**Background**

A builder of assembly and press stations needs compact linear units: enclosed, motor-driven slides, delivered without motors. Every station takes a pair. One unit carries tooling that changes often. The other is bolted straight to a bracket. The builder stocks its own clamps, brackets and motor adapters, and will not change them.

We mill, turn, saw, weld, assemble, and cut and bend sheet. Suppliers cast, forge, extrude, mould, grind and coat, and sell standard drive and guide parts.

**Goals**

- 300 pairs a year, at a selling price near €1,900 a pair.
- Stroke 380 mm, including the margins for limit switches.
- Thrust 2,540 N from at most 4.5 Nm at the input shaft; speed 0.8 m/s.
- Payload 188 kg. Each by itself, 9,080 N downward and 3,990 N sideways.
- 150 km of travel at full thrust.
- Return to a position within 0.05 mm.

**Constraints**

- At most 680 mm long over the shaft and 60 mm high with the tooling face. A pair weighs at most 10.5 kg.
- The clamps suit a body 90 mm wide, with a slot in each flank from 3 to 7 mm above the base.
- The motor adapter has a 32 mm spigot and four M4 screws on 37 x 19 mm. Its coupling takes an 8 mm plain shaft.
- Brackets need two rows of holes 54 mm apart: M4 at 22 and 46 mm each side of the middle, and 4 mm pins at 34 mm.
- Changing tooling is held by M5 square nuts on top and M3 square nuts at the edges, and located by 6 and 7 mm centring rings.
- Dust and dropped screws must stay out. A hand may rest on top, with up to 50 N.
- The unit warms to 60 °C beside heated presses.
- Greasing must be possible from either side without dismantling.

---

**Thrust from 4.5 Nm**

The first question is how 4.5 Nm becomes 2,540 N. A toothed belt would need a pulley of 4,500 / 2,540 = 1.8 mm radius, so it needs a gearbox, which the length and the price don't welcome. A ball screw does it directly, and speed and torque fix its lead between them. With 5 mm lead, 0.8 m/s means 9,600 rpm. With 20 mm, the torque is 2,540 x 20 / (2π x 0.9) = 9.0 Nm. With 10 mm it is 4.49 Nm at 4,800 rpm, so I take 10 mm.

A 12 mm screw has a root of 10.3 mm. With 561 mm between bearing centres, one end fixed and one supported, it whirls at 2.45 x (10.3/4) x √(E/ρ) / L² = 103 Hz, or about 6,170 rpm. The 4,800 rpm is 78% of that. The longest free length under thrust is about 444 mm, and it buckles at π²EI/L² = 5.7 kN even if I count both ends as hinged. For whirling and buckling a 12 mm screw is enough, though not for life. It is rolled, as the price rules out a ground one. I order the nut with its backlash reduced to 0.01 mm.

**Which end holds the screw**

The body and the screw part company when warm: 12 x 10⁻⁶ x 561 x 40 = 0.27 mm at 60 °C. So one bearing holds and the other floats. The drive end must pass an 8 mm shaft, and a preloaded bearing there would need a larger bore and outside diameter in a block only 39 mm high. I put the holding bearing at the far end, where the journal can go down to 6 mm. It is a bought 60 degree axial bearing, 6 x 24 x 15 mm, rated 6.9 kN. At full thrust it lasts (6.9/2.54)³ = 20 million turns, or 200 km, before its preload is counted. A lid clamps its outer ring and a locknut its inner one. At the drive end, a 10 x 28 x 8 mm ball bearing lets the journal slide.

**Fitting guides beside the screw**

A single rail in the middle would have to lie under the screw. Rail seat, runner block, nut housing and cover then stack to 10 + 13 + 29 + 3.5 = 55.5 mm before any tooling face, against a limit of 60. Two size 12 miniature rails beside the screw keep the body at 39 mm. They go under the bracket's two rows, 54 mm apart, so the load runs straight down. Four runner blocks take 9,080 / 4 = 2,270 N each.

The right rail is the reference. It lies in a groove 12.05 mm wide and 1 mm deep, because its screws' friction is no safe hold against 3,990 N. The left rail can shift 0.25 mm either way. The carriage aligns it before it is screwed down, so the two grooves need no close distance between them.

The length follows: 380 mm of stroke, a 100 mm carriage and 25 mm at each end make a 530 mm profile. A polyurethane buffer takes 23 mm of each end room and leaves 2 mm of overrun.

**Two slots that must stay shut**

The carriage reaches the bracket through two ribs, 8 mm wide, in 9 mm slots. A still strip would have to pass over or through each rib, but the bracket's threads are in the ribs' tops and a strip wider than the slot cannot go through them. So the strip travels. Each is a bought polyurethane belt, 12 x 1 mm with steel cords. Its ends are clamped to the carriage. It turns over two rollers in each end block and returns through a channel under its rail.

Warmth tightens it: the 1,064 mm strip falls about 0.5 mm behind the aluminium at 60 °C, as much as its setting of 10 N stretches it, so the tension doubles. Each roller holder shifts 1 mm either way under a cone-point screw. Both ends together take up 8 mm of strip.

**Making the pieces**

Milling 600 bodies a year out of solid bar would turn most of the metal into swarf, and the price does not allow it. Profile, cover, carriage and connection plate are therefore extruded in 6063. On profile, cover and plate only seats, ends and holes are cut; the carriage needs more milling, for its ribs and ledges. In profile and cover, extrusion asks for rounded inside corners, 0.4 mm at least, and gives the clamp slots and strip grooves for nothing. The rail seats are milled, since the guides need them truer than a die gives.

The two end blocks are milled from 6061, with each bearing seat and the pilot or lid pocket beside it cut in one set-up. Their undersides stand 0.3 mm above the profile's base, so that only the profile lies on the bed. Six M3 screws hold each block, four in the profile and two in the cover. If the four carry all the thrust, each takes 635 N.

The nut sits in the middle of the carriage, between a shoulder and a threaded sleeve. The sleeve is aluminium, so that it grows with the carriage. An M4 dog-point screw in a keyway keeps the nut from turning. Four acetal pads on the carriage stand 0.2 mm under the cover and bear it when a hand presses it down onto them. The middle 36 mm of each rib is sunk and carries a small aluminium plate.

The changing tooling gets a slotted plate, 125 x 90 x 14 mm, on eight M4 screws. At about 4 kN each and a friction of 0.15 they hold 4.8 kN sideways. Two hollow sleeves locate it.

**Grease, cables and assembly**

Each carriage flank has a grease nipple, reached through a plugged hole when the carriage's middle stands 236 mm from the profile's drive end. A ring channel round the nut joins both sides, so either nipple feeds the nut and all four runner blocks. The plate has its own nipple, which feeds through one of the hollow sleeves. Motor, switches and their cables are the buyer's. I provide only a magnet in each carriage flank and a fine groove along each side of the body for the switches.

Assembly starts with the rails in the profile, the reference rail screwed down. Screw, nut, sleeve and runner blocks go into the carriage on the bench, and the carriage is fed onto the rails. The free rail is screwed down as the carriage runs along it. Steel-filled epoxy must then fill the gap outside that rail, which is 0.25 to 0.75 mm wide; it isn't in the model yet. End block, cover and drive block follow, then bearings, locknut and lid. The strips are then drawn in behind a steel tape, clamped, tensioned and locked. The grease plugs and the tooling plate come last. With the plate off, the strips can be replaced the same way without opening the body.

**Check against the brief**

- Stroke: met, 380 mm.
- Thrust from 4.5 Nm: missed by this sum. At 90% efficiency the screw alone takes 4.49 Nm, which leaves nothing for seal drag. Screw and nut must prove 93% in a test; that takes 4.35 Nm and leaves 0.15 for drag, which must be measured on a warm unit. Failing that, the lead must be shortened and the speed worked out again.
- Speed: not shown. Whirling allows it with the 12 mm screw, 0.8 m/s at 4,800 rpm against about 6,170 rpm, but the nut's speed limit must be had from its maker. The thicker screw's nut must allow 4,800 rpm too.
- Payload: met for a load centred on the carriage. 1,850 N is under a fifth of the guides' dynamic rating, 4 x 2.84 = 11.4 kN. Full thrust at the tooling face adds 2,540 x 34 / (2 x 65) = 664 N to a block's 463, which still gives about 800 km.
- 9,080 N down: met for a central load, with the four runner blocks rated 4 x 3.92 = 15.7 kN static.
- 3,990 N sideways: not safely met. Toward the left, the screws of the right runner blocks and of the left rail hold only by friction. The epoxy outside that rail has to take the rest, and this must be tested at 60 °C.
- 150 km at full thrust: the fixed bearing reaches 200 km without preload, which must still go into the sum. The ball screw falls short: 15 million turns need 2.54 x ∛15 = 6.3 kN, and 2 mm balls in so short a nut usually give under 4. A thicker screw with larger balls must be worked out and tested; its wider nut has no room between the runner blocks, so it reopens speed, length, height, mass and price. The strips' life isn't shown either: the belt maker must confirm their cords for 8 mm rollers.
- Return within 0.05 mm: to be tested at constant warmth, missed while warming up: 12 x 10⁻⁶ x 466 x 40 = 0.22 mm. Can the buyer set the positions again when warm?
- Length and height: met with the 12 mm screw, 56 + 530 + 28.8 = 614.8 mm of 680 and 54 mm of 60.
- Mass: met with the 12 mm screw, 9.33 kg a pair by estimate, of 10.5 allowed.
- Clamps, motor adapter, brackets and tooling: met at the sizes given. The grease plugs stand 0.5 mm proud of the flanks, 23 mm up and clear of the clamp slots.
- Dust, and a hand on top: to be tested.
- 60 °C: to be tested, above all the nut's clamping force. The steel nut grows 12 x 10⁻⁶ x 30 x 40 = 0.014 mm less than the aluminium round it; the force that this leaves must be worked out first.
- Greasing from either side: met.
- Price: not costed; parts and work must be added up against €1,900 a pair before release. The extrusions, the rolled screw and one roller holder for all eight places serve it.

Two weak spots remain. The buffers cannot stop the full payload at full speed: that is ½ x 188 x 0.8² = 60 J, and one buffer takes about 5 J at rated thrust. The buyer's limit switches must do it. They do nothing when the power fails, so each end of the travel needs an outside shock absorber that works within the switch margins, for at least 60 J, plus 13 J for each kg cm² of the motor's rotor. The screw also runs backwards under load, so an upright axis needs a brake on the motor.

Still missing from the model:
- Before release: the stronger screw at 93%, the drag when warm, the left rail's filling and its test, the shock absorbers, the buyer's answer on warm positions, the nut's speed limit and its clamping force when warm, the fixed bearing's life with preload, the strips' life, the costing.

design.py (build123d, millimetres) builds the pieces and their assembly, and ends with product, the parts list, where each made piece names the folder of its shop programs. Its other words: bodies: what moves as one, the first standing still; joins: how the copies of a body hold; joints: a tree, each at 0 in the pose drawn; flexible: thin and springy; stops: copies that meet at the end of a range; couples: gears, screws, belts and cables; order: each copy with the way it comes from, and how far; show: about six seconds of the product at work; stands: false if it is held, hung or bolted down; mounted: what a wall, door or bench holds; carries: the load of its use; yearly: how many are made in a year; spec: the ratings, loads, sizes and flows of such a product; tools: tool points with their payload; tolerances: datums, sizes and fits that matter, by piece. Part 1 of 2:

FILE: design.py
"""Compact ball screw linear unit, size 90, long carriage: one with its connection plate and one without."""
import math
from collections import namedtuple

from build123d import *


# A drilled hole, tapped or reamed to d as far as depth. Without drill_depth it is plain or goes through.
Bore = namedtuple("Bore", "d depth drill drill_depth", defaults=(None, None))
SIDES = (1, -1)
LEAD_IN = 0.5
MOUTH = 0.3
DRILL_POINT = 118
DIE_R = 0.4  # least corner radius of the extrusions
CLEAR = {2.5: 2.9, 3: 3.4, 4: 4.5}
SINK = {2.5: 5.6, 3: 6.72}  # ISO 10642 heads

# Body and stroke
WIDTH, HEIGHT, LENGTH = 90, 39, 530
TOP_R, FOOT_R = 1.5, 0.5
AXIS_Z = 20
TRACK_X = 27  # rails, ribs and strips
CARRIAGE_L = 100
END_ROOM = 25
STROKE = LENGTH - CARRIAGE_L - 2 * END_ROOM  # the working stroke and the user's margins for the limit switches
OVERRUN = 2  # free way from each end of the stroke to its buffer
CARRIAGE_Y = 215  # alike in both units
BARE_AT, BARE_TURN = (-205, -131, 0), 2

# Size 12 miniature ball guide
RAIL_W, RAIL_H, RAIL_L, RAIL_PITCH, RAIL_HOLES = 12, 8, 520, 25, 21
RAIL_HOLE, RAIL_CBORE, RAIL_CBORE_DEPTH = 3.5, 6, 4.5
RACE_Z, RACE_R, RACE_PLAY = 5.5, 1.2, 0.02
RUNNER_W, RUNNER_H, RUNNER_GAP, RUNNER_L, RUNNER_SPAN = 27, 13, 3, 21.7, 65
RUNNER_HOLES, RUNNER_TAP = (20, 15), Bore(3, 3.5)
CAP_L, CAP_INSET, WIPER_L, WIPER_INSET, CAP_SCREW, RAIL_GAP = 4.5, 0.3, 1.2, 0.7, (3, 0.8), 0.4
CAP_PORT, CAP_PORT_Z, CAP_DUCT = Bore(2, 4), 10.5, 1  # grease hole in each end of an MGN12C block, and its ducts to the balls
SEAT_Z = 10
RUNNER_TOP = SEAT_Z + RUNNER_H
RAIL_YS = [LENGTH / 2 + (k - (RAIL_HOLES - 1) / 2) * RAIL_PITCH for k in range(RAIL_HOLES)]

# Sealing strips
SLOT_W = 9
STRIP_W, STRIP_T, STRIP_Z = 12, 1, 36  # section
GROOVE_DEPTH, GROOVE_PLAY, LIP_Z = 1.9, 0.2, 34.3
ROLLER_D, ROLLER_L, ROLLER_BORE, ROLLER_Y, ROLLER_ZS = 8, 12.2, 3.15, 6.5, (7, 32)
PIN_D, PIN_L = 3, 16
HOLDER_W, HOLDER_H, HOLDER_YS, HOLDER_CHAMFER = 17, 34, (-3.5, 5.5), 1.7
FORK_W, FORK_R, HOLDER_WEB = 12.6, 2.75, 12
RAMP_D, RAMP_PILOT, CONE_TIP = 6, Bore(1.5, 2.5), 1.25  # the tension screw's cone bears on one side of this seat
TAKE_UP = 1  # of each holder, either way: 8 mm of strip in all, and its cords stretch 0.5 mm at the 10 N that it is set to
SHEET_T, SHEET_R = 2, 0.5
CLAMP_L, CLAMP_PITCH = 17, 9

# Profile and cover
WALL, FLOOR_Z, BOSS_Z = 3.5, 11, 33
TROUGH_XS, TROUGH_Z = (14, 6), 4.5
SEAT_PLAYS = {1: 0.05, -1: 0.5}  # the reference rail lies between two shoulders, which take the side force either way
SEAT_XS = {s: TRACK_X + RAIL_W / 2 + SEAT_PLAYS[s] for s in SIDES}  # outer edges of the rail seats
RAIL_FLOAT = (RAIL_HOLE - 3) / 2  # of a rail on its M3 screws
SHOULDER_XS = {1: TRACK_X - RAIL_W / 2, -1: TRACK_X - RAIL_W / 2 - RAIL_FLOAT}  # the reference rail's edge; the carriage aligns the other rail
CHANNEL_W, CHANNEL_ZS = STRIP_W + 1, (1.5, 4.5)  # the strip's way back
BASE_SLOT_X, BASE_SLOT = 14, (4.2, 1.8, 7.4, 4.6)  # neck, lip, room, depth, for DIN 562 M4 nuts
WINDOW_Y, WINDOW = 25, Bore(10.5, BASE_SLOT[3])  # lets the nuts in with both end blocks on
FLANK_ZS, FLANK_DEPTH = (3, 7), 2.7
SWITCH_Z, SWITCH_DEPTH = 35, 0.8
ACCESS_Y, ACCESS_D, GREASE_Z = 236, 9, 23  # alike in both units
PLUG_D, PLUG_T = 10.5, 0.5
PLUG_L, PLUG_GRIP, PLUG_BORE, PLUG_BARB = 3.5, 2.7, 7.6, 0.3
RELIEF_W, RELIEF_DEPTH = 11, 1  # keeps the plugs' barbs out of the carriage's way
COVER_T, COVER_ARCH_XS, COVER_FOOT_Z = 3.5, (4, 10.5), 32
RAIL_TAP = Bore(3, SEAT_Z - CHANNEL_ZS[1], 2.5)
END_TAP = Bore(3, 10, 2.5, 12)
DOWEL_L, DOWEL_HOLE = 8, Bore(2.98, 4.5, 2.9, 5.2)
DOWEL_X, DOWEL_Z, COVER_DOWEL_X = 39, 7.5, 11

# End blocks
BLOCK_T, NOTCH_R = 28, 3.5
HEAD_SEAT = 25.8  # sinks the screw heads just under the motor pad's face
FOOT_GAP = 0.3  # under each block, so that only the profile lies on the machine's bed
CORNER_X, COVER_X, SCREW_ZS = 38.5, 16, (3, 36)
CORNER_SCREWS = [(s * CORNER_X, z) for s in SIDES for z in SCREW_ZS]
COVER_SCREWS = [(s * COVER_X, SCREW_ZS[1]) for s in SIDES]
DOWELS = [(s * DOWEL_X, DOWEL_Z) for s in SIDES]
COVER_DOWELS = [(s * COVER_DOWEL_X, SCREW_ZS[1]) for s in SIDES]
DOWEL_SLIP, DOWEL_SLOT_L = DOWEL_HOLE._replace(d=3.02), 3.6  # of two dowels, one locates in a reamed hole and one clocks in a slot
DOWEL_SEATS, DOWEL_SLOTS = zip(DOWELS, COVER_DOWELS)
POCKET_PLAY, POCKET_DEPTH, POCKET_R, POCKET_FLOOR_R = 0.2, 15, 4.2, 4  # the round floor leads the strip's draw tape round the rollers
POCKET_W, POCKET_H, POCKET_X = HOLDER_W + POCKET_PLAY, HEIGHT - 2 * CHANNEL_ZS[0], TRACK_X + POCKET_PLAY / 2
SET_ZS, SET_TAP = (12.5, 25.5), Bore(5, 10, 4.2)  # the lower screw locks the holder, the upper one tensions the strip
RAMP_Z, CONE_L = SET_ZS[1] - HEIGHT / 2, (SET_TAP.d - CONE_TIP) / 2
TENSION_X = TRACK_X + HOLDER_W / 2 - (RAMP_D - CONE_TIP) / 2 + TAKE_UP + SET_TAP.depth
LOCK_L = 8
BUFFER_D, BUFFER_BORE, BUFFER_L = 27, 17, END_ROOM - OVERRUN
STUB_D, STUB_L = 17.5, 5  # the buffer is stretched over it
PAD_W, PAD_T = 47, 1
DRIVE_T = BLOCK_T + PAD_T
PILOT_D, PILOT_DEPTH = 32, 2  # H7, for the motor adapter
MOTOR_HOLES, MOTOR_TAP = (37, 19), Bore(4, 8, 3.3, 10)
FLOAT_D, FLOAT_BORE, FLOAT_W, FLOAT_Y, FLOAT_RINGS = 28, 10, 8, 16, (17, 23)  # ISO 15 size 16100
FLOAT_FIT, FLOAT_SHOULDER, FLOAT_RELIEF, SEAL_T = 27.98, 24, 1, 1  # N7 seat
SNAP_D, SNAP_BORE, SNAP_T, SNAP_GROOVE = 29.2, 25.7, 1.2, 1.3  # snap ring SB 28
SNAP_GAP = 4.5  # wide enough for the ring to close into the bore
FIXED_SHOULDER, FIXED_RELIEF = 19, 0.5
FIXED_D, FIXED_BORE, FIXED_W, FIXED_Y, FIXED_RINGS = 24, 6, 15, 3.5, (14, 19.5)  # size ZKLN0624
FIXED_WAIST, FIXED_LAND = 10, 3.5
LID_W, LID_H, LID_T, LID_R, LID_PLAY, LID_FLOOR = 40, 26, 4, 11, 0.1, 1
LID_GAP = 0.3  # under the flange, so that the screws clamp the bearing at any tolerance
LID_SPIGOT = BLOCK_T - LID_T - FIXED_Y - FIXED_W
LID_HOLES, LID_TAP = (29, 10), Bore(3, 7, 2.5, 8.5)

# Ball screw 12 x 10
SCREW_D, SCREW_LEAD, JOURNAL_PLAY = 12, 10, 0.01
TRACK_R, TRACK_PITCH_D = 1.05, 12.4  # for 2 mm balls; the root is 10.3, and every journal is turned under it
TRACK_YS = (3 - FLOAT_Y, LENGTH + FIXED_Y)  # the groove runs out through both shoulders; the first stays clear of the floating bearing
SHAFT_D, SHAFT_END = 8, 56  # h7, for a clamping coupling
NECK_YS = (29, 31)
FINE_PITCH = 1
LOCKNUT_D, LOCKNUT_T, LOCKNUT_PITCH, LOCKNUT_FACE, LOCKNUT_SLOT = 16, 8, 0.5, 11, (3, 2)  # size ZM06
LOCKNUT_KEY, TAIL_KEY = 2, 3  # hexagon sockets of the nut's locking pins, and in the screw's tail to hold against it
LOCKNUT_Y = LENGTH + FIXED_Y + FIXED_W
TAIL_Y = LOCKNUT_Y + LOCKNUT_T
PIN_ACCESS, PIN_ACCESS_Y = Bore(4, AXIS_Z - FOOT_GAP - FIXED_D / 2 + 1), FIXED_Y + FIXED_W + LOCKNUT_T / 2  # from below, to the locking pins
NUT_D, NUT_L, NUT_PLAY = 22, 30, 0.02
KEY_W, KEY_DEPTH, KEY_L, KEY_Y, DOG = 3, 1.5, 8, 10, (2.5, 1.25)  # the nut's keyway, and the key screw's dog point
NUT_GROOVE_W, NUT_GROOVE_DEPTH, NUT_GROOVE_Y = 3, 0.5, -3
SLEEVE_THREAD, SLEEVE_THREAD_L, SLEEVE_D, SLEEVE_R, SLEEVE_PIN = 24, 8, 21.8, 9.25, Bore(2.5, 4)
SLEEVE_L = (CARRIAGE_L - NUT_L) / 2
SLEEVE_PINS = 4
SLEEVE_TAP = Bore(SLEEVE_THREAD, 10, 23, 12)
SCREW_WAY = 14

# Carriage
RIB_W, RIB_Z, GAP_L = 8, 40, 36
GAP_Z, GAP_PLAY, GAP_SCREWS = STRIP_Z + STRIP_T - SHEET_T, 0.2, 4
RIB_TAP_YS, RIB_TAP = (22, 46), Bore(4, 7.6, 3.3, 9)
RIB_PIN_Y, RIB_PIN = 34, Bore(4, 5, 3.9, 5.7)  # H7, for 4 mm ISO 2338 pins
DECK_W, DECK_ZS, HUB_R = 81, (18.5, 31), 14.5
LEDGE_Z, LEDGE_R = 29.5, 3.5
CARRIAGE_ALL = CARRIAGE_L + 2 * CLAMP_L
EDGE_X = TRACK_X - RUNNER_W / 2  # every runner block lies against a milled edge
WEB_L, WEB_R = 18, 5.5
DECK_CBORE, DECK_CBORE_DEPTH = 6, 3
SLIDER_X, SLIDER_GRIP, SLIDER_GAP = 14.5, 0.15, 0.2  # the pads that bear the cover when it is pressed down
SLIDERS = [(s * SLIDER_X, e * RUNNER_SPAN / 2) for s in SIDES for e in SIDES]
# Grease: wide ways join the nipples and both sides, and narrow ones meter the outlets.
# The nut's groove passes about 45% of a shot, and each runner block's feed tube about 14%.
GALLERY_Z, GALLERY = 26.3, Bore(5, 6.5, 4.2, CARRIAGE_L / 2)
LINK_D, LINK_W = 25, 5  # ring channel round the nut, from side to side
TUBE_D, TUBE_BORE, TUBE_L, TUBE_Z = CAP_PORT.d, 1, 14, SEAT_Z + CAP_PORT_Z
TUBE_SEAT, TUBE_WAY = Bore(2.05, 5), Bore(1.5, WEB_L / 2)
FEED_D = 2
PORT_TAP = Bore(3, 11, 2.5, RIB_Z - GALLERY_Z)
KEY_TAP, SLEEVE_LOCK_TAP, SLEEVE_LOCK_Y = Bore(4, 5, 3.3), Bore(3, 5, 2.5), -25
NIPPLE_D, NIPPLE_T, NIPPLE_SHANK, NIPPLE_GRIP, NIPPLE_HOLE = 7, 2, 4, 0.07, Bore(4.98, 4.5, 4.9, 5.2)  # DIN 3405, drive-in
NIPPLE_RECESS, NIPPLE_WAY = 7.5, NIPPLE_HOLE._replace(drill_depth=(DECK_W - NUT_D) / 2)
MAGNET_D, MAGNET_T, MAGNET_SEAT, MAGNET_Y, MAGNET_Z = 4, 3, 4.1, 12, 27
CLAMP_Y = (CARRIAGE_L + CLAMP_L) / 2
RIB_TAPS = [(s * TRACK_X, e * y) for s in SIDES for e in SIDES for y in RIB_TAP_YS]
RIB_PINS = [(s * TRACK_X, e * RIB_PIN_Y) for s in SIDES for e in SIDES]
PORTS = [RIB_PINS[0], RIB_PINS[-1]]  # two pin holes lead to the galleries, so that the plate feeds them either way round
PORT, PORT_PLUG_Z = PORTS[-1], RIB_Z - RIB_PIN.drill_depth - 1
CLAMPS = [(s * TRACK_X, e * CLAMP_Y) for s in SIDES for e in SIDES]
CLAMP_TAPS = [(x, y + e * CLAMP_PITCH / 2) for x, y in CLAMPS for e in SIDES]
CLAMP_TAP = Bore(2.5, STRIP_Z - LEDGE_Z, 2.05)
GAP_YS = [(k - (GAP_SCREWS - 1) / 2) * CLAMP_PITCH for k in range(GAP_SCREWS)]
GAP_TAPS, GAP_TAP = [(s * TRACK_X, y) for s in SIDES for y in GAP_YS], Bore(2.5, 4.7, 2.05, 5.4)
RUNNERS = [(s * TRACK_X, e * RUNNER_SPAN / 2) for s in SIDES for e in SIDES]
RUNNER_SCREWS = [(x + s * RUNNER_HOLES[0] / 2, y + e * RUNNER_HOLES[1] / 2) for x, y in RUNNERS for s in SIDES for e in SIDES]

# Connection plate; its z runs from its underside
PLATE_L, PLATE_T, PLATE_R = 125, 14, 1
TOP_SLOT_X, TOP_SLOT = 8, (5.2, 3.5, 9, 6.5)  # neck, lip, room, depth, for DIN 562 M5 nuts
EDGE_SLOT_Z, EDGE_SLOT = 8.2, (3.4, 1.8, 5.8, 4.2)  # for DIN 562 M3 nuts
SCREW_SLOT_X, SCREW_SLOT = 26.5, (9, 3.5, 10, 6.5)  # under the slot covers
STEP_X, STEP_DEPTH, SLIT_W, SLIT_H, BARB, PRY_X, PRY_D = 28, 1, 1.4, 4, 0.5, 25, 4.5
SLOT_GRIP = 0.2  # a side: keeps the soft slot covers from creeping out endwise
PLATE_CBORE, PLATE_SEAT = 7.5, 3.5
RING_X, RING_YS, OUTER_RING_X, ROW_Y, ROW_PITCH = 14.5, (15, 55), 35, 24.5, 8  # outer seats clear the screw slots
RING_SEATS = {  # H7, for centring rings; diameter and depth: places
    (7, 1.6): [(s * RING_X, e * y) for s in SIDES for e in SIDES for y in RING_YS],
    (7, 3): [(s * OUTER_RING_X, 0) for s in SIDES],
    (6, 1.6): [(0, e * ROW_Y - k * ROW_PITCH) for e in SIDES for k in (0, 1)],
    (6, 3): [(0, e * ROW_Y + ROW_PITCH) for e in SIDES],
}
RING_TAPS = [(s * RING_X, e * RING_YS[0]) for s in SIDES for e in SIDES] + [(0, e * ROW_Y) for e in SIDES]
RING_TAP = Bore(3, 6.2, 2.5, 7.2)
FLAG_Y, FLAG_X, MARK_X = 38, -34.5, -20.5
FLAG_TAPS, FLAG_TAP = [(FLAG_X, e * FLAG_Y) for e in SIDES], Bore(4, 6, 3.3, 7.5)  # for a switch flag
MARKS, MARK = [(MARK_X, e * FLAG_Y) for e in SIDES], Bore(1.2, 0.8)
LOCATOR_HOLE = Bore(4, 3, 3.9, 4.2)
LOCATOR_SLIP, LOCATOR_PRESS, LOCATOR_L, LOCATOR_IN = 3.96, 4.04, 7, LOCATOR_HOLE.depth
ORING_BORE, ORING_CORD, ORING_SEAT = 4, 1, Bore(6.5, 0.75)  # the O-ring round each sleeve is squeezed by a quarter
PLATE_NIPPLE_Z = 3.5
PLATE_CROSS_Z, PLATE_CROSS = 2.8, Bore(3, 4, 2.5, 34.5)
PLATE_WAY, PLATE_WAY_X, PLATE_WAY_ANGLE = Bore(2.5, 31.5), 1, 21
PLATE_WAY_AT = (PLATE_WAY_X, -PLATE_L / 2, PLATE_NIPPLE_Z)
PLATE_WAY_ALONG = Vector(0, 1, 0).rotate(Axis.Z, PLATE_WAY_ANGLE)


def facing(way, at):
    """The place of a hole or fastener whose mouth or head looks along way."""
    return Plane(origin=at, z_dir=way).location


def grid(pitches, centre=(0, 0)):
    return [(centre[0] + s * pitches[0] / 2, centre[1] + e * pitches[1] / 2) for s in SIDES for e in SIDES]


def both_sides(half):
    """A whole outline from its right half; corners are (x, y, radius)."""
    return half + [(-x, y, r) for x, y, r in reversed(half)]


def outline(corners):
    with BuildSketch() as sketch:
        Polygon(*[c[:2] for c in corners], align=None)
        for radius in sorted({c[2] for c in corners} - {0}):
            spots = [c[:2] for c in corners if c[2] == radius]
            fillet([v for v in sketch.vertices() if any(math.dist((v.X, v.Y), p) < 1e-4 for p in spots)], radius)
    return sketch.sketch


def half_section(points):
    """The sketch of a turned shape about z, from (diameter, z)."""
    with BuildSketch(Plane.XZ) as sketch:
        Polygon(*[(d / 2, z) for d, z in points], align=None)
    return sketch.sketch


def point_length(d):
    return d / 2 / math.tan(math.radians(DRILL_POINT / 2))


def drilled(bore, mouth=MOUTH):
    """The room of a hole, down from z = 0, with its lead-in and the drill's point."""
    points = [(0, 0), (bore.d + 2 * mouth, 0), *[(bore.d, -mouth)] * bool(mouth), (bore.d, -bore.depth)]
    if bore.drill_depth:
        points += [(bore.drill, -bore.depth), (bore.drill, -bore.drill_depth), (0, -bore.drill_depth - point_length(bore.drill))]
    else:
        points += [(0, -bore.depth - (0 if bore.drill else point_length(bore.d)))]
    with BuildPart() as room:
        revolve(half_section(points), Axis.Z)
    return room.part


def t_slot(sizes, r=DIE_R):
    """Corners of a T-slot as (across, depth, radius)."""
    neck, lip, room, depth = sizes
    return both_sides([(-neck / 2, 0, r), (-neck / 2, lip, r), (-room / 2, lip, r), (-room / 2, depth, r)])


def strip_edge(x, way, foot):
    """Corners of a slot's edge with the strip's groove, from the top down; the metal lies toward way."""
    top, bottom, root = STRIP_Z + STRIP_T + GROOVE_PLAY, STRIP_Z - GROOVE_PLAY, x + way * GROOVE_DEPTH
    return [(x, HEIGHT, DIE_R), (x, top, DIE_R), (root, top, DIE_R), (root, bottom, DIE_R), (x, bottom, DIE_R), (x, LIP_Z, DIE_R),
            (root + way, LIP_Z, DIE_R), (root + 2 * way, foot, DIE_R)]


def box_corners(w, h, r, x=0, y=0):
    return [(x + s * w / 2, y + e * h / 2, r) for s, e in ((-1, -1), (1, -1), (1, 1), (-1, 1))]


def profile_half(shoulder, edge, stock):
    side, inside = WIDTH / 2, WIDTH / 2 - WALL
    return [
        *[(BASE_SLOT_X + a, depth, r) for a, depth, r in t_slot(BASE_SLOT)],
        (side, 0, FOOT_R),
        (side, FLANK_ZS[0], DIE_R), (side - FLANK_DEPTH, FLANK_ZS[0], DIE_R), (side - FLANK_DEPTH, FLANK_ZS[1], DIE_R), (side, FLANK_ZS[1], DIE_R),
        (side, SWITCH_Z - SWITCH_DEPTH, 0), (side - SWITCH_DEPTH, SWITCH_Z, DIE_R), (side, SWITCH_Z + SWITCH_DEPTH, 0),
        (side, HEIGHT, TOP_R),
        *strip_edge(TRACK_X + SLOT_W / 2, 1, BOSS_Z),
        (inside, BOSS_Z, 1), (inside, GREASE_Z + RELIEF_W / 2 + RELIEF_DEPTH, 1), (inside + RELIEF_DEPTH, GREASE_Z + RELIEF_W / 2, 1),
        (inside + RELIEF_DEPTH, GREASE_Z - RELIEF_W / 2, 1), (inside, GREASE_Z - RELIEF_W / 2 - RELIEF_DEPTH, 1), (inside, FLOOR_Z, 1),
        (edge - stock, FLOOR_Z, 0), (edge - stock, SEAT_Z + stock, 0), (shoulder + stock, SEAT_Z + stock, 0), (shoulder + stock, FLOOR_Z, 0),
        (TROUGH_XS[0], FLOOR_Z, 2), (TROUGH_XS[1], TROUGH_Z, 10)]


def profile_corners(stock=0):
    return [(s * x, z, r) for s in SIDES for x, z, r in profile_half(SHOULDER_XS[s], SEAT_XS[s], stock)[::s]]


def channel_corners():
    return [box_corners(CHANNEL_W, CHANNEL_ZS[1] - CHANNEL_ZS[0], DIE_R, s * TRACK_X, sum(CHANNEL_ZS) / 2) for s in SIDES]


def cover_corners():
    return both_sides([(COVER_ARCH_XS[0], HEIGHT - COVER_T, 1), (COVER_ARCH_XS[1], COVER_FOOT_Z, 1),
                       *reversed(strip_edge(TRACK_X - SLOT_W / 2, -1, COVER_FOOT_Z))])


def block_corners():
    return both_sides([(WIDTH / 2, FOOT_GAP, FOOT_R), (WIDTH / 2, HEIGHT, TOP_R)])


def holder_corners():
    x, z, fork = HOLDER_W / 2, HOLDER_H / 2, FORK_W / 2
    upper = [(x, z - HOLDER_CHAMFER, POCKET_R), (x - HOLDER_CHAMFER, z, 0), (fork, z, 0), (fork, HOLDER_WEB / 2, FORK_R)]
    return both_sides([(a, -b, r) for a, b, r in reversed(upper)] + upper)


def carriage_section(stock=0):
    inner, outer = TRACK_X - RIB_W / 2 - stock, TRACK_X + RIB_W / 2 + stock
    with BuildSketch() as sketch:
        add(outline(both_sides([(DECK_W / 2, DECK_ZS[0], DIE_R), (DECK_W / 2, DECK_ZS[1], 0), (outer, DECK_ZS[1], 0),
                                (outer, RIB_Z + stock, 0), (inner, RIB_Z + stock, 0), (inner, DECK_ZS[1], 0)])))
        with Locations((0, AXIS_Z)):
            Circle(HUB_R)
    return sketch.sketch


def carriage_plan():
    """The deck from above, with a ledge for a strip clamp at each end of each rib."""
    inner, outer, end, tip = TRACK_X - RIB_W / 2, TRACK_X + RIB_W / 2, CARRIAGE_L / 2, CARRIAGE_ALL / 2
    far = [(WIDTH / 2, end, 0), (outer, end, LEDGE_R), (outer, tip, 0), (inner, tip, 0), (inner, end, LEDGE_R)]
    return both_sides([(x, -y, r) for x, y, r in reversed(far)] + far)


def plate_corners(stock=0):
    side = WIDTH / 2
    return both_sides([
        (side, -stock, 0),
        *[(side - depth, EDGE_SLOT_Z + a, r) for a, depth, r in t_slot(EDGE_SLOT)],
        (side, PLATE_T, PLATE_R),
        *[(SCREW_SLOT_X - a, PLATE_T - depth, r) for a, depth, r in t_slot(SCREW_SLOT, 0)],
        *[(TOP_SLOT_X - a, PLATE_T - depth, r) for a, depth, r in t_slot(TOP_SLOT)]])


def slot_cover_corners():
    neck, lip, _, depth = SCREW_SLOT
    x, flank, step, foot = neck / 2, neck / 2 + SLOT_GRIP, STEP_X - SCREW_SLOT_X, -depth + LEAD_IN
    return [(a, b, 0) for a, b in (
        (-flank, -STEP_DEPTH), (-flank, -lip), (-x - BARB, -lip), (-x + BARB, foot),
        (step, foot), (step, foot + SLIT_H), (step + SLIT_W, foot + SLIT_H), (step + SLIT_W, foot),
        (x - BARB, foot), (x + BARB, -lip), (flank, -lip), (flank, 0), (step, 0), (step, -STEP_DEPTH))]


def end_places(points):
    """Hole places in both ends of the profile or the cover."""
    return [facing((0, way, 0), (x, y, z)) for way, y in ((-1, 0), (1, LENGTH)) for x, z in points]


def make_profile():
    with BuildPart() as part:
        with BuildSketch(Plane.XZ):
            add(outline(profile_corners()))
            for channel in channel_corners():
                add(outline(channel), mode=Mode.SUBTRACT)
        extrude(amount=LENGTH, dir=(0, 1, 0))
        with BuildSketch(Plane.XY.offset(SEAT_Z)):
            with Locations((0, LENGTH / 2)), GridLocations(2 * TRACK_X, RAIL_PITCH, 2, RAIL_HOLES):
                Circle(RAIL_TAP.d / 2)
        extrude(amount=-RAIL_TAP.depth, mode=Mode.SUBTRACT)
        with Locations(*end_places(CORNER_SCREWS)):
            add(drilled(END_TAP), mode=Mode.SUBTRACT)
        with Locations(*end_places(DOWELS)):
            add(drilled(DOWEL_HOLE), mode=Mode.SUBTRACT)
        with Locations(facing((1, 0, 0), (0, ACCESS_Y, GREASE_Z))):
            Hole(ACCESS_D / 2)
        with Locations(*[facing((0, 0, -1), (s * BASE_SLOT_X, WINDOW_Y, 0)) for s in SIDES]):
            add(drilled(WINDOW, 0), mode=Mode.SUBTRACT)
    return part.part


def make_cover():
    with BuildPart() as part:
        extrude(Plane.XZ * outline(cover_corners()), LENGTH, dir=(0, 1, 0))
        with Locations(*end_places(COVER_SCREWS)):
            add(drilled(END_TAP), mode=Mode.SUBTRACT)
        with Locations(*end_places(COVER_DOWELS)):
            add(drilled(DOWEL_HOLE), mode=Mode.SUBTRACT)
    return part.part


def pocket_room():
    with BuildPart() as room:
        with BuildSketch(Plane.XZ):
            RectangleRounded(POCKET_W, POCKET_H, POCKET_R)
        extrude(amount=POCKET_DEPTH)
        fillet(room.edges().group_by(Axis.Y)[0], POCKET_FLOOR_R)
    return room.part


def block_blank(pad):
    """What both end blocks share. The face on the profile is y = 0, and the block lies toward -y."""
    with BuildPart() as part:
        extrude(Plane.XZ * outline(block_corners()), BLOCK_T, dir=(0, -1, 0))
        if pad:
            with BuildSketch(Plane.XZ.offset(BLOCK_T)):
                with Locations((0, FOOT_GAP)):
                    Rectangle(PAD_W, HEIGHT - FOOT_GAP, align=(Align.CENTER, Align.MIN))
            extrude(amount=PAD_T)
        # Notches for the screw heads
        with BuildSketch(Plane.XZ.offset(HEAD_SEAT)):
            with Locations(*[(x + math.copysign(NOTCH_R, x), z + math.copysign(NOTCH_R, z - AXIS_Z)) for x, z in CORNER_SCREWS]):
                RectangleRounded(4 * NOTCH_R, 4 * NOTCH_R, NOTCH_R)
            with Locations(*[(x, z + NOTCH_R) for x, z in COVER_SCREWS]):
                SlotOverall(4 * NOTCH_R, 2 * NOTCH_R, rotation=90)
        extrude(amount=DRIVE_T - HEAD_SEAT, mode=Mode.SUBTRACT)
        with Locations(Plane.XZ), Locations(*CORNER_SCREWS, *COVER_SCREWS):
            Hole(CLEAR[3] / 2)
        # Pockets for the roller holders, slots and holes for the dowels, and the holders' set screws
        with Locations(*[(s * POCKET_X, 0, HEIGHT / 2) for s in SIDES]):
            add(pocket_room(), mode=Mode.SUBTRACT)
        with BuildSketch(Plane.XZ):
            with Locations(*DOWEL_SLOTS):
                SlotOverall(DOWEL_SLOT_L, DOWEL_SLIP.d)
        extrude(amount=DOWEL_SLIP.depth, mode=Mode.SUBTRACT)
        mouths = part.faces().sort_by(Axis.Y)[-1].inner_wires()
        chamfer([edge for mouth in mouths if len(mouth.edges()) > 1 for edge in mouth.edges()], MOUTH)
        with Locations(*[facing((0, 1, 0), (x, 0, z)) for x, z in DOWEL_SEATS]):
            add(drilled(DOWEL_SLIP), mode=Mode.SUBTRACT)
        with Locations(*[facing((s, 0, 0), (s * WIDTH / 2, -ROLLER_Y, z)) for s in SIDES for z in SET_ZS]):
            add(drilled(SET_TAP, LEAD_IN), mode=Mode.SUBTRACT)
        # Stub for the buffer
        with BuildSketch(Plane.XZ):
            with Locations((0, AXIS_Z)):
                Circle(STUB_D / 2)
        extrude(amount=-STUB_L)
        chamfer(part.edges().sort_by(Axis.Y)[-1], LEAD_IN)
    return part.part


def block_bore(steps):
    """The stepped bore of an end block: the screw's way through the stub, then steps as (diameter, depth from the profile)."""
    with BuildPart() as room:
        revolve(half_section([(0, -STUB_L), (SCREW_WAY, -STUB_L), *steps, (0, steps[-1][1])]), Axis.Z)
    return room.part


def make_drive_block():
    floor, groove, relief = DRIVE_T - PILOT_DEPTH, FLOAT_Y + FLOAT_W, FLOAT_Y - FLOAT_RELIEF
    with BuildPart() as part:
        add(block_blank(pad=True))
        with Locations(facing((0, -1, 0), (0, 0, AXIS_Z))):
            add(block_bore([(SCREW_WAY, relief), (FLOAT_SHOULDER, relief), (FLOAT_SHOULDER, FLOAT_Y), (FLOAT_FIT, FLOAT_Y),
                            (FLOAT_FIT, groove), (SNAP_D, groove), (SNAP_D, groove + SNAP_GROOVE), (FLOAT_FIT, groove + SNAP_GROOVE),
                            (FLOAT_FIT, floor - MOUTH), (FLOAT_FIT + 2 * MOUTH, floor),
                            (PILOT_D, floor), (PILOT_D, DRIVE_T - LEAD_IN), (PILOT_D + 2 * LEAD_IN, DRIVE_T)]), mode=Mode.SUBTRACT)
        with Locations(Plane.XZ.offset(DRIVE_T)), Locations(*grid(MOTOR_HOLES, (0, AXIS_Z))):
            add(drilled(MOTOR_TAP), mode=Mode.SUBTRACT)
    return part.part


def make_end_block():
    floor, relief = BLOCK_T - LID_T - LID_GAP, FIXED_Y - FIXED_RELIEF
    with BuildPart() as part:
        add(block_blank(pad=False))
        with BuildSketch(Plane.XZ.offset(floor)):
            with Locations((0, AXIS_Z)):
                RectangleRounded(LID_W + 2 * LID_PLAY, LID_H + 2 * LID_PLAY, LID_R + LID_PLAY)
        extrude(amount=LID_T + LID_GAP, mode=Mode.SUBTRACT)
        with Locations(facing((0, -1, 0), (0, 0, AXIS_Z))):
            add(block_bore([(SCREW_WAY, relief), (FIXED_SHOULDER, relief), (FIXED_SHOULDER, FIXED_Y),
                            (FIXED_D, FIXED_Y), (FIXED_D, floor - MOUTH), (FIXED_D + 2 * MOUTH, floor)]), mode=Mode.SUBTRACT)
        with Locations(Plane.XZ.offset(floor)), Locations(*grid(LID_HOLES, (0, AXIS_Z))):
            add(drilled(LID_TAP), mode=Mode.SUBTRACT)
        with Locations(facing((0, 0, -1), (0, -PIN_ACCESS_Y, FOOT_GAP))):
            add(drilled(PIN_ACCESS, 0), mode=Mode.SUBTRACT)
    return part.part


def make_bearing_lid():
    """The outer face is z = 0; the spigot below it clamps the fixed bearing's outer ring."""
    with BuildPart() as part:
        with BuildSketch():
            RectangleRounded(LID_W, LID_H, LID_R)
        extrude(amount=-LID_T)
        with BuildSketch(Plane.XY.offset(-LID_T)):
            Circle((FIXED_D - LID_PLAY) / 2)
        extrude(amount=-LID_SPIGOT)
        chamfer(part.edges().sort_by(Axis.Z)[0], MOUTH)
        with BuildSketch(Plane.XY.offset(-LID_FLOOR)):
            Circle(FIXED_SHOULDER / 2)
        extrude(amount=-LID_T - LID_SPIGOT, mode=Mode.SUBTRACT)
        with Locations(*grid(LID_HOLES)):
            CounterSinkHole(CLEAR[3] / 2, SINK[3] / 2, counter_sink_angle=90)
    return part.part


def nut_bore():
    """The carriage's bore from its drive end: the sleeve's thread, the nut's seat with the ring channel, and the screw's way."""
    core, step, link, shoulder = SLEEVE_TAP.drill, SLEEVE_TAP.drill_depth, CARRIAGE_L / 2, SLEEVE_L + NUT_L
    with BuildPart() as room:
        revolve(half_section([(0, 0), (SLEEVE_THREAD + 2 * MOUTH, 0), (SLEEVE_THREAD, MOUTH), (SLEEVE_THREAD, SLEEVE_TAP.depth),
                              (core, SLEEVE_TAP.depth), (core, step), (NUT_D + 2 * MOUTH, step), (NUT_D, step + MOUTH),
                              (NUT_D, link), (LINK_D, link), (LINK_D, link + LINK_W), (NUT_D, link + LINK_W),
                              (NUT_D, shoulder), (SCREW_WAY, shoulder), (SCREW_WAY, CARRIAGE_L), (0, CARRIAGE_L)]), Axis.Z)
    return room.part


def make_carriage():
    with BuildPart() as part:
        extrude(Plane.XZ * carriage_section(), CARRIAGE_ALL / 2, both=True)
        extrude(outline(carriage_plan()), RIB_Z, dir=(0, 0, 1), mode=Mode.INTERSECT)
        # Ledges for the strip clamps, and the gap in each rib
        with BuildSketch(Plane.YZ):
            with Locations(*[(e * CLAMP_Y, 0) for e in SIDES]):
                Rectangle(CLAMP_L, LEDGE_Z, align=(Align.CENTER, Align.MIN))
            with Locations(*[(e * CLAMP_Y, STRIP_Z) for e in SIDES]):
                Rectangle(CLAMP_L, RIB_Z - STRIP_Z, align=(Align.CENTER, Align.MIN))
            with Locations((0, GAP_Z)):
                Rectangle(GAP_L, RIB_Z - GAP_Z, align=(Align.CENTER, Align.MIN))
        extrude(amount=WIDTH / 2, both=True, mode=Mode.SUBTRACT)
        # Seats of the runner blocks
        with BuildSketch():
            with Locations(*[(s * (EDGE_X + WIDTH / 2), e * (WEB_L + WIDTH) / 2) for s in SIDES for e in SIDES]):
                RectangleRounded(WIDTH, WIDTH, WEB_R)
        extrude(amount=RUNNER_TOP, mode=Mode.SUBTRACT)
        with Locations((0, 0, DECK_ZS[1])), Locations(*RUNNER_SCREWS):
            CounterBoreHole(CLEAR[3] / 2, DECK_CBORE / 2, DECK_CBORE_DEPTH)
        # Seats of the slide pads
        with Locations((0, 0, DECK_ZS[1])), Locations(*SLIDERS):
            Hole(DECK_CBORE / 2, DECK_CBORE_DEPTH)
        # Seat of the ball nut, thread of its sleeve, and the set screw of each
        with Locations(facing((0, 1, 0), (0, -CARRIAGE_L / 2, AXIS_Z))):
            add(nut_bore(), mode=Mode.SUBTRACT)
        for y, bore in ((KEY_Y, KEY_TAP), (SLEEVE_LOCK_Y, SLEEVE_LOCK_TAP)):
            with Locations((0, y, AXIS_Z + HUB_R)):
                add(drilled(bore, 0), mode=Mode.SUBTRACT)
        # Threads and pin holes in the ribs
        for points, z, bore in ((RIB_TAPS, RIB_Z, RIB_TAP), (RIB_PINS, RIB_Z, RIB_PIN), (CLAMP_TAPS, STRIP_Z, CLAMP_TAP), (GAP_TAPS, GAP_Z, GAP_TAP),
                                (PORTS, RIB_Z, PORT_TAP)):
            with Locations((0, 0, z)), Locations(*points):
                add(drilled(bore), mode=Mode.SUBTRACT)
        # Grease ways: a cross way from each nipple to the nut's seat, met by a port's gallery and by two feed tubes
        for s in SIDES:
            with Locations(facing((s, 0, 0), (s * DECK_W / 2, 0, GREASE_Z))):
                Hole(NIPPLE_RECESS / 2, NIPPLE_T)
                with Locations((0, 0, -NIPPLE_T)):
                    add(drilled(NIPPLE_WAY), mode=Mode.SUBTRACT)
            with Locations(facing((s, 0, 0), (s * DECK_W / 2, MAGNET_Y, MAGNET_Z))):
                Hole(MAGNET_SEAT / 2, MAGNET_T)
        with Locations(*[facing((0, s, 0), (s * TRACK_X, s * CARRIAGE_L / 2, GALLERY_Z)) for s in SIDES]):
            add(drilled(GALLERY, 0), mode=Mode.SUBTRACT)
        with Locations(*[facing((0, e, 0), (s * TRACK_X, e * WEB_L / 2, TUBE_Z)) for s in SIDES for e in SIDES]):
            add(drilled(TUBE_SEAT), mode=Mode.SUBTRACT)
            add(drilled(TUBE_WAY, 0), mode=Mode.SUBTRACT)
    return part.part


def make_connection_plate():
    with BuildPart() as part:
        extrude(Plane.XZ * outline(plate_corners()), PLATE_L / 2, both=True)
        with Locations((0, 0, PLATE_T)):
            with Locations(*RIB_TAPS):
                CounterBoreHole(CLEAR[4] / 2, PLATE_CBORE / 2, PLATE_T - PLATE_SEAT)
            for (d, depth), points in RING_SEATS.items():
                with Locations(*points):
                    Hole(d / 2, depth)
            for points, bore in ((RING_TAPS, RING_TAP), (FLAG_TAPS, FLAG_TAP), (MARKS, MARK)):
                with Locations(*points):
                    add(drilled(bore, 0), mode=Mode.SUBTRACT)
        with Locations(*[facing((0, 0, -1), (x, y, 0)) for x, y in PORTS]):
            add(drilled(LOCATOR_HOLE, ORING_SEAT.depth + MOUTH), mode=Mode.SUBTRACT)
            Hole(ORING_SEAT.d / 2, ORING_SEAT.depth)
        # Grease way from the nipple to the hollow locating sleeve
        with Locations(facing((0, -1, 0), (0, -PLATE_L / 2, PLATE_NIPPLE_Z))):
            add(drilled(NIPPLE_HOLE), mode=Mode.SUBTRACT)
        with Locations(facing(-PLATE_WAY_ALONG, PLATE_WAY_AT)):
            add(drilled(PLATE_WAY, 0), mode=Mode.SUBTRACT)
        with Locations(facing((-1, 0, 0), (-WIDTH / 2, PORT[1], PLATE_CROSS_Z))):
            add(drilled(PLATE_CROSS), mode=Mode.SUBTRACT)
    return part.part


def make_slot_cover():
    with BuildPart() as part:
        extrude(Plane.XZ * outline(slot_cover_corners()), PLATE_L / 2, both=True)
        with Locations((PRY_X - SCREW_SLOT_X, 0)):
            Hole(PRY_D / 2)
    return part.part


def make_sealing_strip():
    """Steel-corded belting, as fitted: from one ledge of the carriage round four rollers to the other. Its ends are tapered for threading."""
    span, rise = LENGTH + 2 * ROLLER_Y + ROLLER_D, ROLLER_ZS[1] - ROLLER_ZS[0] + ROLLER_D
    with BuildPart() as part:
        with BuildSketch(Plane.YZ):
            with Locations((LENGTH / 2, sum(ROLLER_ZS) / 2)):
                RectangleRounded(span + 2 * STRIP_T, rise + 2 * STRIP_T, ROLLER_D / 2 + STRIP_T)
                RectangleRounded(span, rise, ROLLER_D / 2, mode=Mode.SUBTRACT)
            with Locations((CARRIAGE_Y, STRIP_Z)):
                Rectangle(CARRIAGE_L + 2 * GAP_PLAY, 4 * STRIP_T, mode=Mode.SUBTRACT)
        extrude(amount=STRIP_W / 2, both=True)
        chamfer(part.edges().filter_by(Axis.Z).group_by(SortBy.LENGTH)[0], (STRIP_W - SLOT_W) / 2)
        with Locations(*[(0, CARRIAGE_Y + y, STRIP_Z) for x, y in CLAMP_TAPS if x > 0]):
            Hole(CLEAR[2.5] / 2, 2 * STRIP_T)
    return part.part


def sunk_plate(length, screws):
    """A rib-wide plate with countersunk holes; its top is z = 0."""
    with BuildPart() as part:
        with BuildSketch():
            RectangleRounded(RIB_W, length - 2 * GAP_PLAY, SHEET_R)
        extrude(amount=-SHEET_T)
        with GridLocations(0, CLAMP_PITCH, 1, screws):
            CounterSinkHole(CLEAR[2.5] / 2, SINK[2.5] / 2, counter_sink_angle=90)
    return part.part


def make_strip_clamp():
    return sunk_plate(CLAMP_L, 2)


def make_gap_plate():
    return sunk_plate(GAP_L, GAP_SCREWS)


def make_roller_holder():
    with BuildPart() as part:
        extrude(Plane.XZ.offset(-HOLDER_YS[0]) * outline(holder_corners()), HOLDER_YS[1] - HOLDER_YS[0], dir=(0, 1, 0))
        with Locations(Plane.YZ), Locations(*[(0, z - HEIGHT / 2) for z in ROLLER_ZS]):
            Hole(DOWEL_HOLE.d / 2)
        with Locations(*[facing((s, 0, 0), (s * HOLDER_W / 2, TAKE_UP, RAMP_Z)) for s in SIDES]):
            add(drilled(RAMP_PILOT, (RAMP_D - RAMP_PILOT.d) / 2), mode=Mode.SUBTRACT)
    return part.part


def ring(d, bore, length, edge=0):
    """A ring or pin on z = 0, with its outer edges broken."""
    with BuildPart() as part:
        with BuildSketch():
            Circle(d / 2)
        extrude(amount=length)
        if edge:
            chamfer(part.edges().filter_by(GeomType.CIRCLE), edge)
        if bore:
            Hole(bore / 2)
    return part.part


def make_roller():
    """Its bore is filled with lithium grease, NLGI 2, before the pin is pressed in."""
    return ring(ROLLER_D, ROLLER_BORE, ROLLER_L, MOUTH)


def make_locating_sleeve():
    """Its lower end slips into the carriage's rib; its upper end is pressed into the plate."""
    step = LOCATOR_L - LOCATOR_IN
    with BuildPart() as part:
        revolve(half_section([(FEED_D, 0), (LOCATOR_SLIP - 2 * MOUTH, 0), (LOCATOR_SLIP, MOUTH), (LOCATOR_SLIP, step), (LOCATOR_PRESS, step + MOUTH),
                              (LOCATOR_PRESS, LOCATOR_L - MOUTH), (LOCATOR_PRESS - 2 * MOUTH, LOCATOR_L), (FEED_D, LOCATOR_L)]), Axis.Z)
    return part.part


def make_buffer():
    """A length of polyurethane tube, 95 Shore A. The rated thrust squeezes it about 4 mm; the strip clamps have 6.2 to the block."""
    return ring(BUFFER_D, BUFFER_BORE, BUFFER_L)


def make_slide_pad():
    return ring(DECK_CBORE + SLIDER_GRIP, 0, DECK_CBORE_DEPTH + COVER_FOOT_Z - DECK_ZS[1] - SLIDER_GAP, MOUTH)


def make_feed_tube():
    """A length of nylon capillary; it plugs into a runner block's grease hole, where the wiper seals on it."""
    return ring(TUBE_D, TUBE_BORE, TUBE_L)


def make_nut_sleeve():
    """Its nose, on z = 0, clamps the ball nut; a pin socket tightens it to 30 N m. It is aluminium, and grows with the carriage when warm."""
    start, root = SLEEVE_L - SLEEVE_THREAD_L, (SLEEVE_THREAD - SLEEVE_D) / 2
    with BuildPart() as part:
        revolve(half_section([(SCREW_WAY, 0), (SLEEVE_D - 2 * LEAD_IN, 0), (SLEEVE_D, LEAD_IN), (SLEEVE_D, start), (SLEEVE_THREAD, start + root),
                              (SLEEVE_THREAD, SLEEVE_L - LEAD_IN), (SLEEVE_THREAD - 2 * LEAD_IN, SLEEVE_L), (SCREW_WAY, SLEEVE_L)]), Axis.Z)
        with Locations((0, 0, SLEEVE_L)), PolarLocations(SLEEVE_R, SLEEVE_PINS):
            add(drilled(SLEEVE_PIN, 0), mode=Mode.SUBTRACT)
    return part.part


# Bought parts

def make_rail():
    with BuildPart() as part:
        with BuildSketch(Plane.XZ) as section:
            Rectangle(RAIL_W, RAIL_H, align=(Align.CENTER, Align.MIN))
            chamfer(section.vertices(), MOUTH)
            with Locations(*[(s * RAIL_W / 2, RACE_Z) for s in SIDES]):
                Circle(RACE_R, mode=Mode.SUBTRACT)
        extrude(amount=RAIL_L / 2, both=True)
        # Lead-ins for the runner blocks
        with BuildSketch() as plan:
            Rectangle(RAIL_W, RAIL_L)
            chamfer(plan.vertices(), RACE_R + MOUTH)
        extrude(amount=RAIL_H, mode=Mode.INTERSECT)
        with Locations((0, 0, RAIL_H)), GridLocations(0, RAIL_PITCH, 1, RAIL_HOLES):
            CounterBoreHole(RAIL_HOLE / 2, RAIL_CBORE / 2, RAIL_CBORE_DEPTH)
    return part.part


def runner_section(inset):
    with BuildSketch(Plane.XZ) as sketch:
        with Locations((0, RUNNER_GAP)):
            Rectangle(RUNNER_W - 2 * inset, RUNNER_H - RUNNER_GAP - inset, align=(Align.CENTER, Align.MIN))
        chamfer(sketch.vertices(), MOUTH)
        Rectangle(RAIL_W + 2 * RAIL_GAP, RAIL_H + RAIL_GAP, align=(Align.CENTER, Align.MIN), mode=Mode.SUBTRACT)
        with Locations(*[(s * RAIL_W / 2, RACE_Z) for s in SIDES]):
            Circle(RACE_R - RACE_PLAY - inset / 2)
    return sketch.sketch


def make_runner_block():
    """The steel body, with a return cap, a wiper and their two screws at each end."""
    wiper_y = RUNNER_L / 2 + CAP_L + WIPER_L
    duct_w, duct_h = RAIL_W + 3 * CAP_DUCT, CAP_PORT_Z - RACE_Z - RACE_R - CAP_DUCT / 2
    with BuildPart() as part:
        extrude(runner_section(0), RUNNER_L / 2, both=True)
        extrude(runner_section(CAP_INSET), RUNNER_L / 2 + CAP_L, both=True)
        extrude(runner_section(WIPER_INSET), wiper_y, both=True)
        with BuildSketch(Plane.XZ):
            with Locations(*[(s * RUNNER_HOLES[0] / 2, RUNNER_H / 2) for s in SIDES]):
                Circle(CAP_SCREW[0] / 2)
        extrude(amount=wiper_y + CAP_SCREW[1], both=True)
        with Locations((0, 0, RUNNER_H)), Locations(*grid(RUNNER_HOLES)):
            Hole(RUNNER_TAP.d / 2, RUNNER_TAP.depth)
        # Each cap's grease hole, and its duct round the rail to both races
        for e in SIDES:
            with Locations(facing((0, e, 0), (0, e * wiper_y, CAP_PORT_Z))):
                Hole(CAP_PORT.d / 2, CAP_PORT.depth)
            with BuildSketch(Plane.XZ.offset(e * (wiper_y - CAP_PORT.depth))):
                with Locations((0, CAP_PORT_Z - duct_h / 2)):
                    Rectangle(duct_w + CAP_DUCT, duct_h + CAP_DUCT)
                    Rectangle(duct_w - CAP_DUCT, duct_h - CAP_DUCT, mode=Mode.SUBTRACT)
            extrude(amount=e * CAP_DUCT, mode=Mode.SUBTRACT)
    return part.part


def ball_track():
    """One turn of the screw's groove."""
    with BuildPart() as groove:
        with BuildLine():
            Helix(SCREW_LEAD, SCREW_LEAD, TRACK_PITCH_D / 2)
        with BuildSketch(Plane.XZ):
            with Locations((TRACK_PITCH_D / 2, 0)):
                Circle(TRACK_R)
        sweep(is_frenet=True)
    return groove.part


def make_ball_screw():
    """Along z, which runs from the profile's drive end; rolled bar, bought with its ends machined."""
    (start, shoulder), journal = TRACK_YS, FLOAT_BORE - JOURNAL_PLAY
    with BuildPart() as part:
        revolve(half_section([(0, -SHAFT_END), (SHAFT_D - 2 * MOUTH, -SHAFT_END), (SHAFT_D, MOUTH - SHAFT_END), (SHAFT_D, -NECK_YS[1]),
                              (journal, -NECK_YS[0]), (journal, start), (SCREW_D, start), (SCREW_D, shoulder), (FIXED_BORE, shoulder),
                              (FIXED_BORE, TAIL_Y - LEAD_IN), (FIXED_BORE - 2 * LEAD_IN, TAIL_Y), (0, TAIL_Y)]), Axis.Z)
        with Locations(*[(0, 0, k * SCREW_LEAD) for k in range(math.floor(start / SCREW_LEAD), math.ceil(shoulder / SCREW_LEAD))]):
            add(ball_track(), mode=Mode.SUBTRACT)
        with BuildSketch(Plane.XY.offset(TAIL_Y)):
            RegularPolygon(TAIL_KEY / 2, 6, major_radius=False)
        extrude(amount=-TAIL_KEY, mode=Mode.SUBTRACT)
    return part.part


def make_ball_nut():
    with BuildPart() as part:
        with BuildSketch(Plane.XZ):
            Circle((NUT_D - NUT_PLAY) / 2)
        extrude(amount=NUT_L / 2, both=True)
        chamfer(part.edges().filter_by(GeomType.CIRCLE), LEAD_IN)
        with BuildSketch(Plane.XZ.offset(-NUT_GROOVE_Y)):
            Circle(NUT_D)
            Circle(NUT_D / 2 - NUT_GROOVE_DEPTH, mode=Mode.SUBTRACT)
        extrude(amount=NUT_GROOVE_W / 2, both=True, mode=Mode.SUBTRACT)
        with Locations(Plane.XZ):
            Hole(SCREW_D / 2 + 0.05)
        with Locations((0, NUT_GROOVE_Y, NUT_D / 2)):
            Hole(FEED_D / 2, NUT_D / 2)
        with BuildSketch(Plane.XY.offset(NUT_D / 2 - KEY_DEPTH)):
            with Locations((0, NUT_L / 2)):
                SlotOverall(2 * KEY_L, KEY_W, rotation=90)
                RegularPolygon(KEY_W, 4)
        extrude(amount=KEY_DEPTH, mode=Mode.SUBTRACT)
    return part.part


def make_floating_outer_ring():
    return ring(FLOAT_D, FLOAT_RINGS[1], FLOAT_W, MOUTH)

def make_floating_inner_ring():
    land, band, start = FLOAT_RINGS[0], FLOAT_RINGS[1] - 2 * RACE_PLAY, SEAL_T + MOUTH + RACE_PLAY
    with BuildPart() as part:
        revolve(half_section([(FLOAT_BORE, 0), (land, 0), (land, start), (band, start), (band, FLOAT_W - start), (land, FLOAT_W - start),
                              (land, FLOAT_W), (FLOAT_BORE, FLOAT_W)]), Axis.Z)
    return part.part


def make_floating_seal():
    return ring(FLOAT_RINGS[1], FLOAT_RINGS[0] + 0.1, SEAL_T)


def fixed_ring(face, play):
    """A ring of the fixed bearing: the outline of one face as (diameter, z), then the raceway; its other half is alike."""
    half = [*face, (FIXED_RINGS[0] + 2 * play, FIXED_LAND), (FIXED_WAIST + 2 * play, FIXED_LAND + (FIXED_RINGS[0] - FIXED_WAIST) / 2)]
    with BuildPart() as part:
        revolve(half_section(half + [(d, FIXED_W - z) for d, z in reversed(half)]), Axis.Z)
    return part.part


def make_fixed_outer_ring():
    land, band = FIXED_RINGS[1], FIXED_RINGS[0] + 2 * RACE_PLAY
    return fixed_ring([(FIXED_D, MOUTH), (FIXED_D - 2 * MOUTH, 0), (land, 0), (land, LEAD_IN), (band, LEAD_IN)], RACE_PLAY)


def make_fixed_inner_ring():
    return fixed_ring([(FIXED_BORE, MOUTH), (FIXED_BORE + 2 * MOUTH, 0), (FIXED_RINGS[0], 0)], 0)


def make_locknut():
    """Slotted for a socket; two radial pins lock it on the thread's flanks, so that its face stays square."""
    with BuildPart() as part:
        revolve(half_section([(FIXED_BORE, 0), (LOCKNUT_FACE, 0), (LOCKNUT_FACE, LEAD_IN), (LOCKNUT_D, LEAD_IN),
                              (LOCKNUT_D, LOCKNUT_T - MOUTH), (LOCKNUT_D - 2 * MOUTH, LOCKNUT_T), (FIXED_BORE, LOCKNUT_T)]), Axis.Z)
        with BuildSketch():
            with PolarLocations(LOCKNUT_D / 2, 4, start_angle=45):
                Rectangle(2 * LOCKNUT_SLOT[1], LOCKNUT_SLOT[0])
        extrude(amount=LOCKNUT_T, mode=Mode.SUBTRACT)
        with BuildSketch(*[Plane(facing((0, s, 0), (0, s * LOCKNUT_D / 2, LOCKNUT_T / 2))) for s in SIDES]):
            RegularPolygon(LOCKNUT_KEY / 2, 6, major_radius=False)
        extrude(amount=-LOCKNUT_KEY, mode=Mode.SUBTRACT)
    return part.part


def make_snap_ring():
    with BuildPart() as part:
        add(ring(SNAP_D, SNAP_BORE, SNAP_T))
        with PolarLocations(SNAP_D / 2, 1, start_angle=60):
            Box(SNAP_D / 2, SNAP_GAP, 4 * SNAP_T, mode=Mode.SUBTRACT)
    return part.part


def make_access_plug():
    with BuildPart() as part:
        revolve(half_section([(0, PLUG_T), (PLUG_D - PLUG_T, PLUG_T), (PLUG_D, 0), (ACCESS_D, 0), (ACCESS_D, -PLUG_GRIP),
                              (ACCESS_D + 2 * PLUG_BARB, -PLUG_GRIP), (ACCESS_D - PLUG_BARB, -PLUG_L), (PLUG_BORE, -PLUG_L), (PLUG_BORE, 0), (0, 0)]), Axis.Z)
        with BuildSketch():
            with PolarLocations(0, 2, angular_range=180):
                Rectangle(PLUG_D, SLIT_W)
        extrude(amount=-PLUG_L, mode=Mode.SUBTRACT)
    return part.part


def make_grease_nipple():
    shank = NIPPLE_HOLE.d + NIPPLE_GRIP
    with BuildPart() as part:
        revolve(half_section([(0, 1), (FEED_D, LEAD_IN), (NIPPLE_D - 1.5, NIPPLE_T), (NIPPLE_D - 2 * MOUTH, NIPPLE_T), (NIPPLE_D, NIPPLE_T - MOUTH),
                              (NIPPLE_D, 0), (shank, 0), (shank, MOUTH - NIPPLE_SHANK), (shank - 2 * MOUTH, -NIPPLE_SHANK),
                              (FEED_D, -NIPPLE_SHANK), (FEED_D, -1), (0, -1)]), Axis.Z)
    return part.part


def make_magnet():
    return ring(MAGNET_D, 0, MAGNET_T, 0.2)


def make_port_seal():
    with BuildPart() as part:
        Torus((ORING_BORE + ORING_CORD) / 2, ORING_CORD / 2)
    return part.part


def make_pin(length):
    return ring(PIN_D, 0, length, MOUTH)


def socket_screw(d, length, head, key, socket, point=None):
    """head: its outline as (diameter, z), from the shank to the top."""
    top, tip = head[-1][1], point or 0.12 * d
    with BuildPart() as part:
        revolve(half_section([(0, -length), (d - 2 * tip, -length), (d, tip - length), *head, (0, top)]), Axis.Z)
        with BuildSketch(Plane.XY.offset(top)):
            RegularPolygon(key / 2, 6, major_radius=False)
        extrude(amount=-socket, mode=Mode.SUBTRACT)
    return part.part


def make_cap_screw(d, length):
    head, key = {3: (5.5, 2.5), 4: (7, 3)}[d]
    return socket_screw(d, length, [(d, 0), (head, 0), (head, 0.9 * d), (head - 0.2 * d, d)], key, 0.55 * d)


def make_sunk_screw(d, length):
    return socket_screw(d, length, [(d, (d - SINK[d]) / 2), (SINK[d], 0)], d - 1, 0.44 * d)


def make_set_screw(d, length, point=None):
    return socket_screw(d, length, [(d, 0)], d / 2, 0.39 * d, point)


def make_key_screw():
    d, length = KEY_TAP.d, KEY_TAP.depth - DOG[1]
    with BuildPart() as part:
        add(make_set_screw(d, length, (d - DOG[0]) / 2))
        with BuildSketch(Plane.XY.offset(-length)):
            Circle(DOG[0] / 2)
        extrude(amount=-DOG[1])
    return part.part


# Where the copies sit in one unit
ENDS = [Pos(0, 0, 0), Pos(0, LENGTH, 0) * Rot(0, 0, 180)]
ON_AXIS = Pos(0, 0, AXIS_Z) * Rot(-90, 0, 0)  # z runs along the screw toward the far end
OUT_FRONT = Pos(0, 0, AXIS_Z) * Rot(90, 0, 0)  # z runs along the screw out of the drive block
ROLLER_AXES = [end * Pos(s * TRACK_X, -ROLLER_Y, z) * Rot(0, 90, 0) for end in ENDS for s in SIDES for z in ROLLER_ZS]
LID_AT = ON_AXIS * Pos(0, 0, LENGTH + BLOCK_T)
ON_FRAME = {
    "Profile": [Pos(0, 0, 0)],
    "Cover": [Pos(0, 0, 0)],
    "Drive block": ENDS[:1],
    "End block": ENDS[1:],
    "Block screw": [end * facing((0, -1, 0), (x, -HEAD_SEAT, z)) for end in ENDS for x, z in CORNER_SCREWS + COVER_SCREWS],
    "Dowel": [end * facing((0, 1, 0), (x, -DOWEL_L / 2, z)) for end in ENDS for x, z in DOWELS],
    "Cover dowel": [end * facing((0, 1, 0), (x, -DOWEL_L / 2, z)) for end in ENDS for x, z in COVER_DOWELS],
    "Rail": [Pos(s * TRACK_X, LENGTH / 2, SEAT_Z) for s in SIDES],
    "Rail screw": [Pos(s * TRACK_X, y, SEAT_Z + RAIL_H - RAIL_CBORE_DEPTH) for s in SIDES for y in RAIL_YS],
    "Sealing strip": [Pos(s * TRACK_X, 0, 0) for s in SIDES],
    "Roller holder": [end * Pos(s * TRACK_X, -ROLLER_Y, HEIGHT / 2) for end in ENDS for s in SIDES],
    "Roller pin": [axis * Pos(0, 0, -PIN_L / 2) for axis in ROLLER_AXES],
    "Roller": [axis * Pos(0, 0, -ROLLER_L / 2) for axis in ROLLER_AXES],
    "Holder screw": [end * facing((s, 0, 0), (s * (TRACK_X + HOLDER_W / 2 + LOCK_L), -ROLLER_Y, SET_ZS[0])) for end in ENDS for s in SIDES],
    "Tension screw": [end * facing((s, 0, 0), (s * TENSION_X, -ROLLER_Y, SET_ZS[1])) for end in ENDS for s in SIDES],
    "Buffer": [end * ON_AXIS for end in ENDS],
    "Floating outer ring": [OUT_FRONT * Pos(0, 0, FLOAT_Y)],
    "Floating seal": [OUT_FRONT * Pos(0, 0, FLOAT_Y + z) for z in (MOUTH, FLOAT_W - MOUTH - SEAL_T)],
    "Snap ring": [OUT_FRONT * Pos(0, 0, FLOAT_Y + FLOAT_W)],
    "Fixed outer ring": [ON_AXIS * Pos(0, 0, LENGTH + FIXED_Y)],
    "Bearing lid": [LID_AT],
    "Lid screw": [LID_AT * Pos(x, y) for x, y in grid(LID_HOLES)],
    "Access plug": [facing((s, 0, 0), (s * WIDTH / 2, ACCESS_Y, GREASE_Z)) for s in SIDES],
}
ON_SCREW = {
    "Ball screw": [ON_AXIS],
    "Floating inner ring": ON_FRAME["Floating outer ring"],
    "Fixed inner ring": ON_FRAME["Fixed outer ring"],
    "Locknut": [ON_AXIS * Pos(0, 0, LOCKNUT_Y)],
}
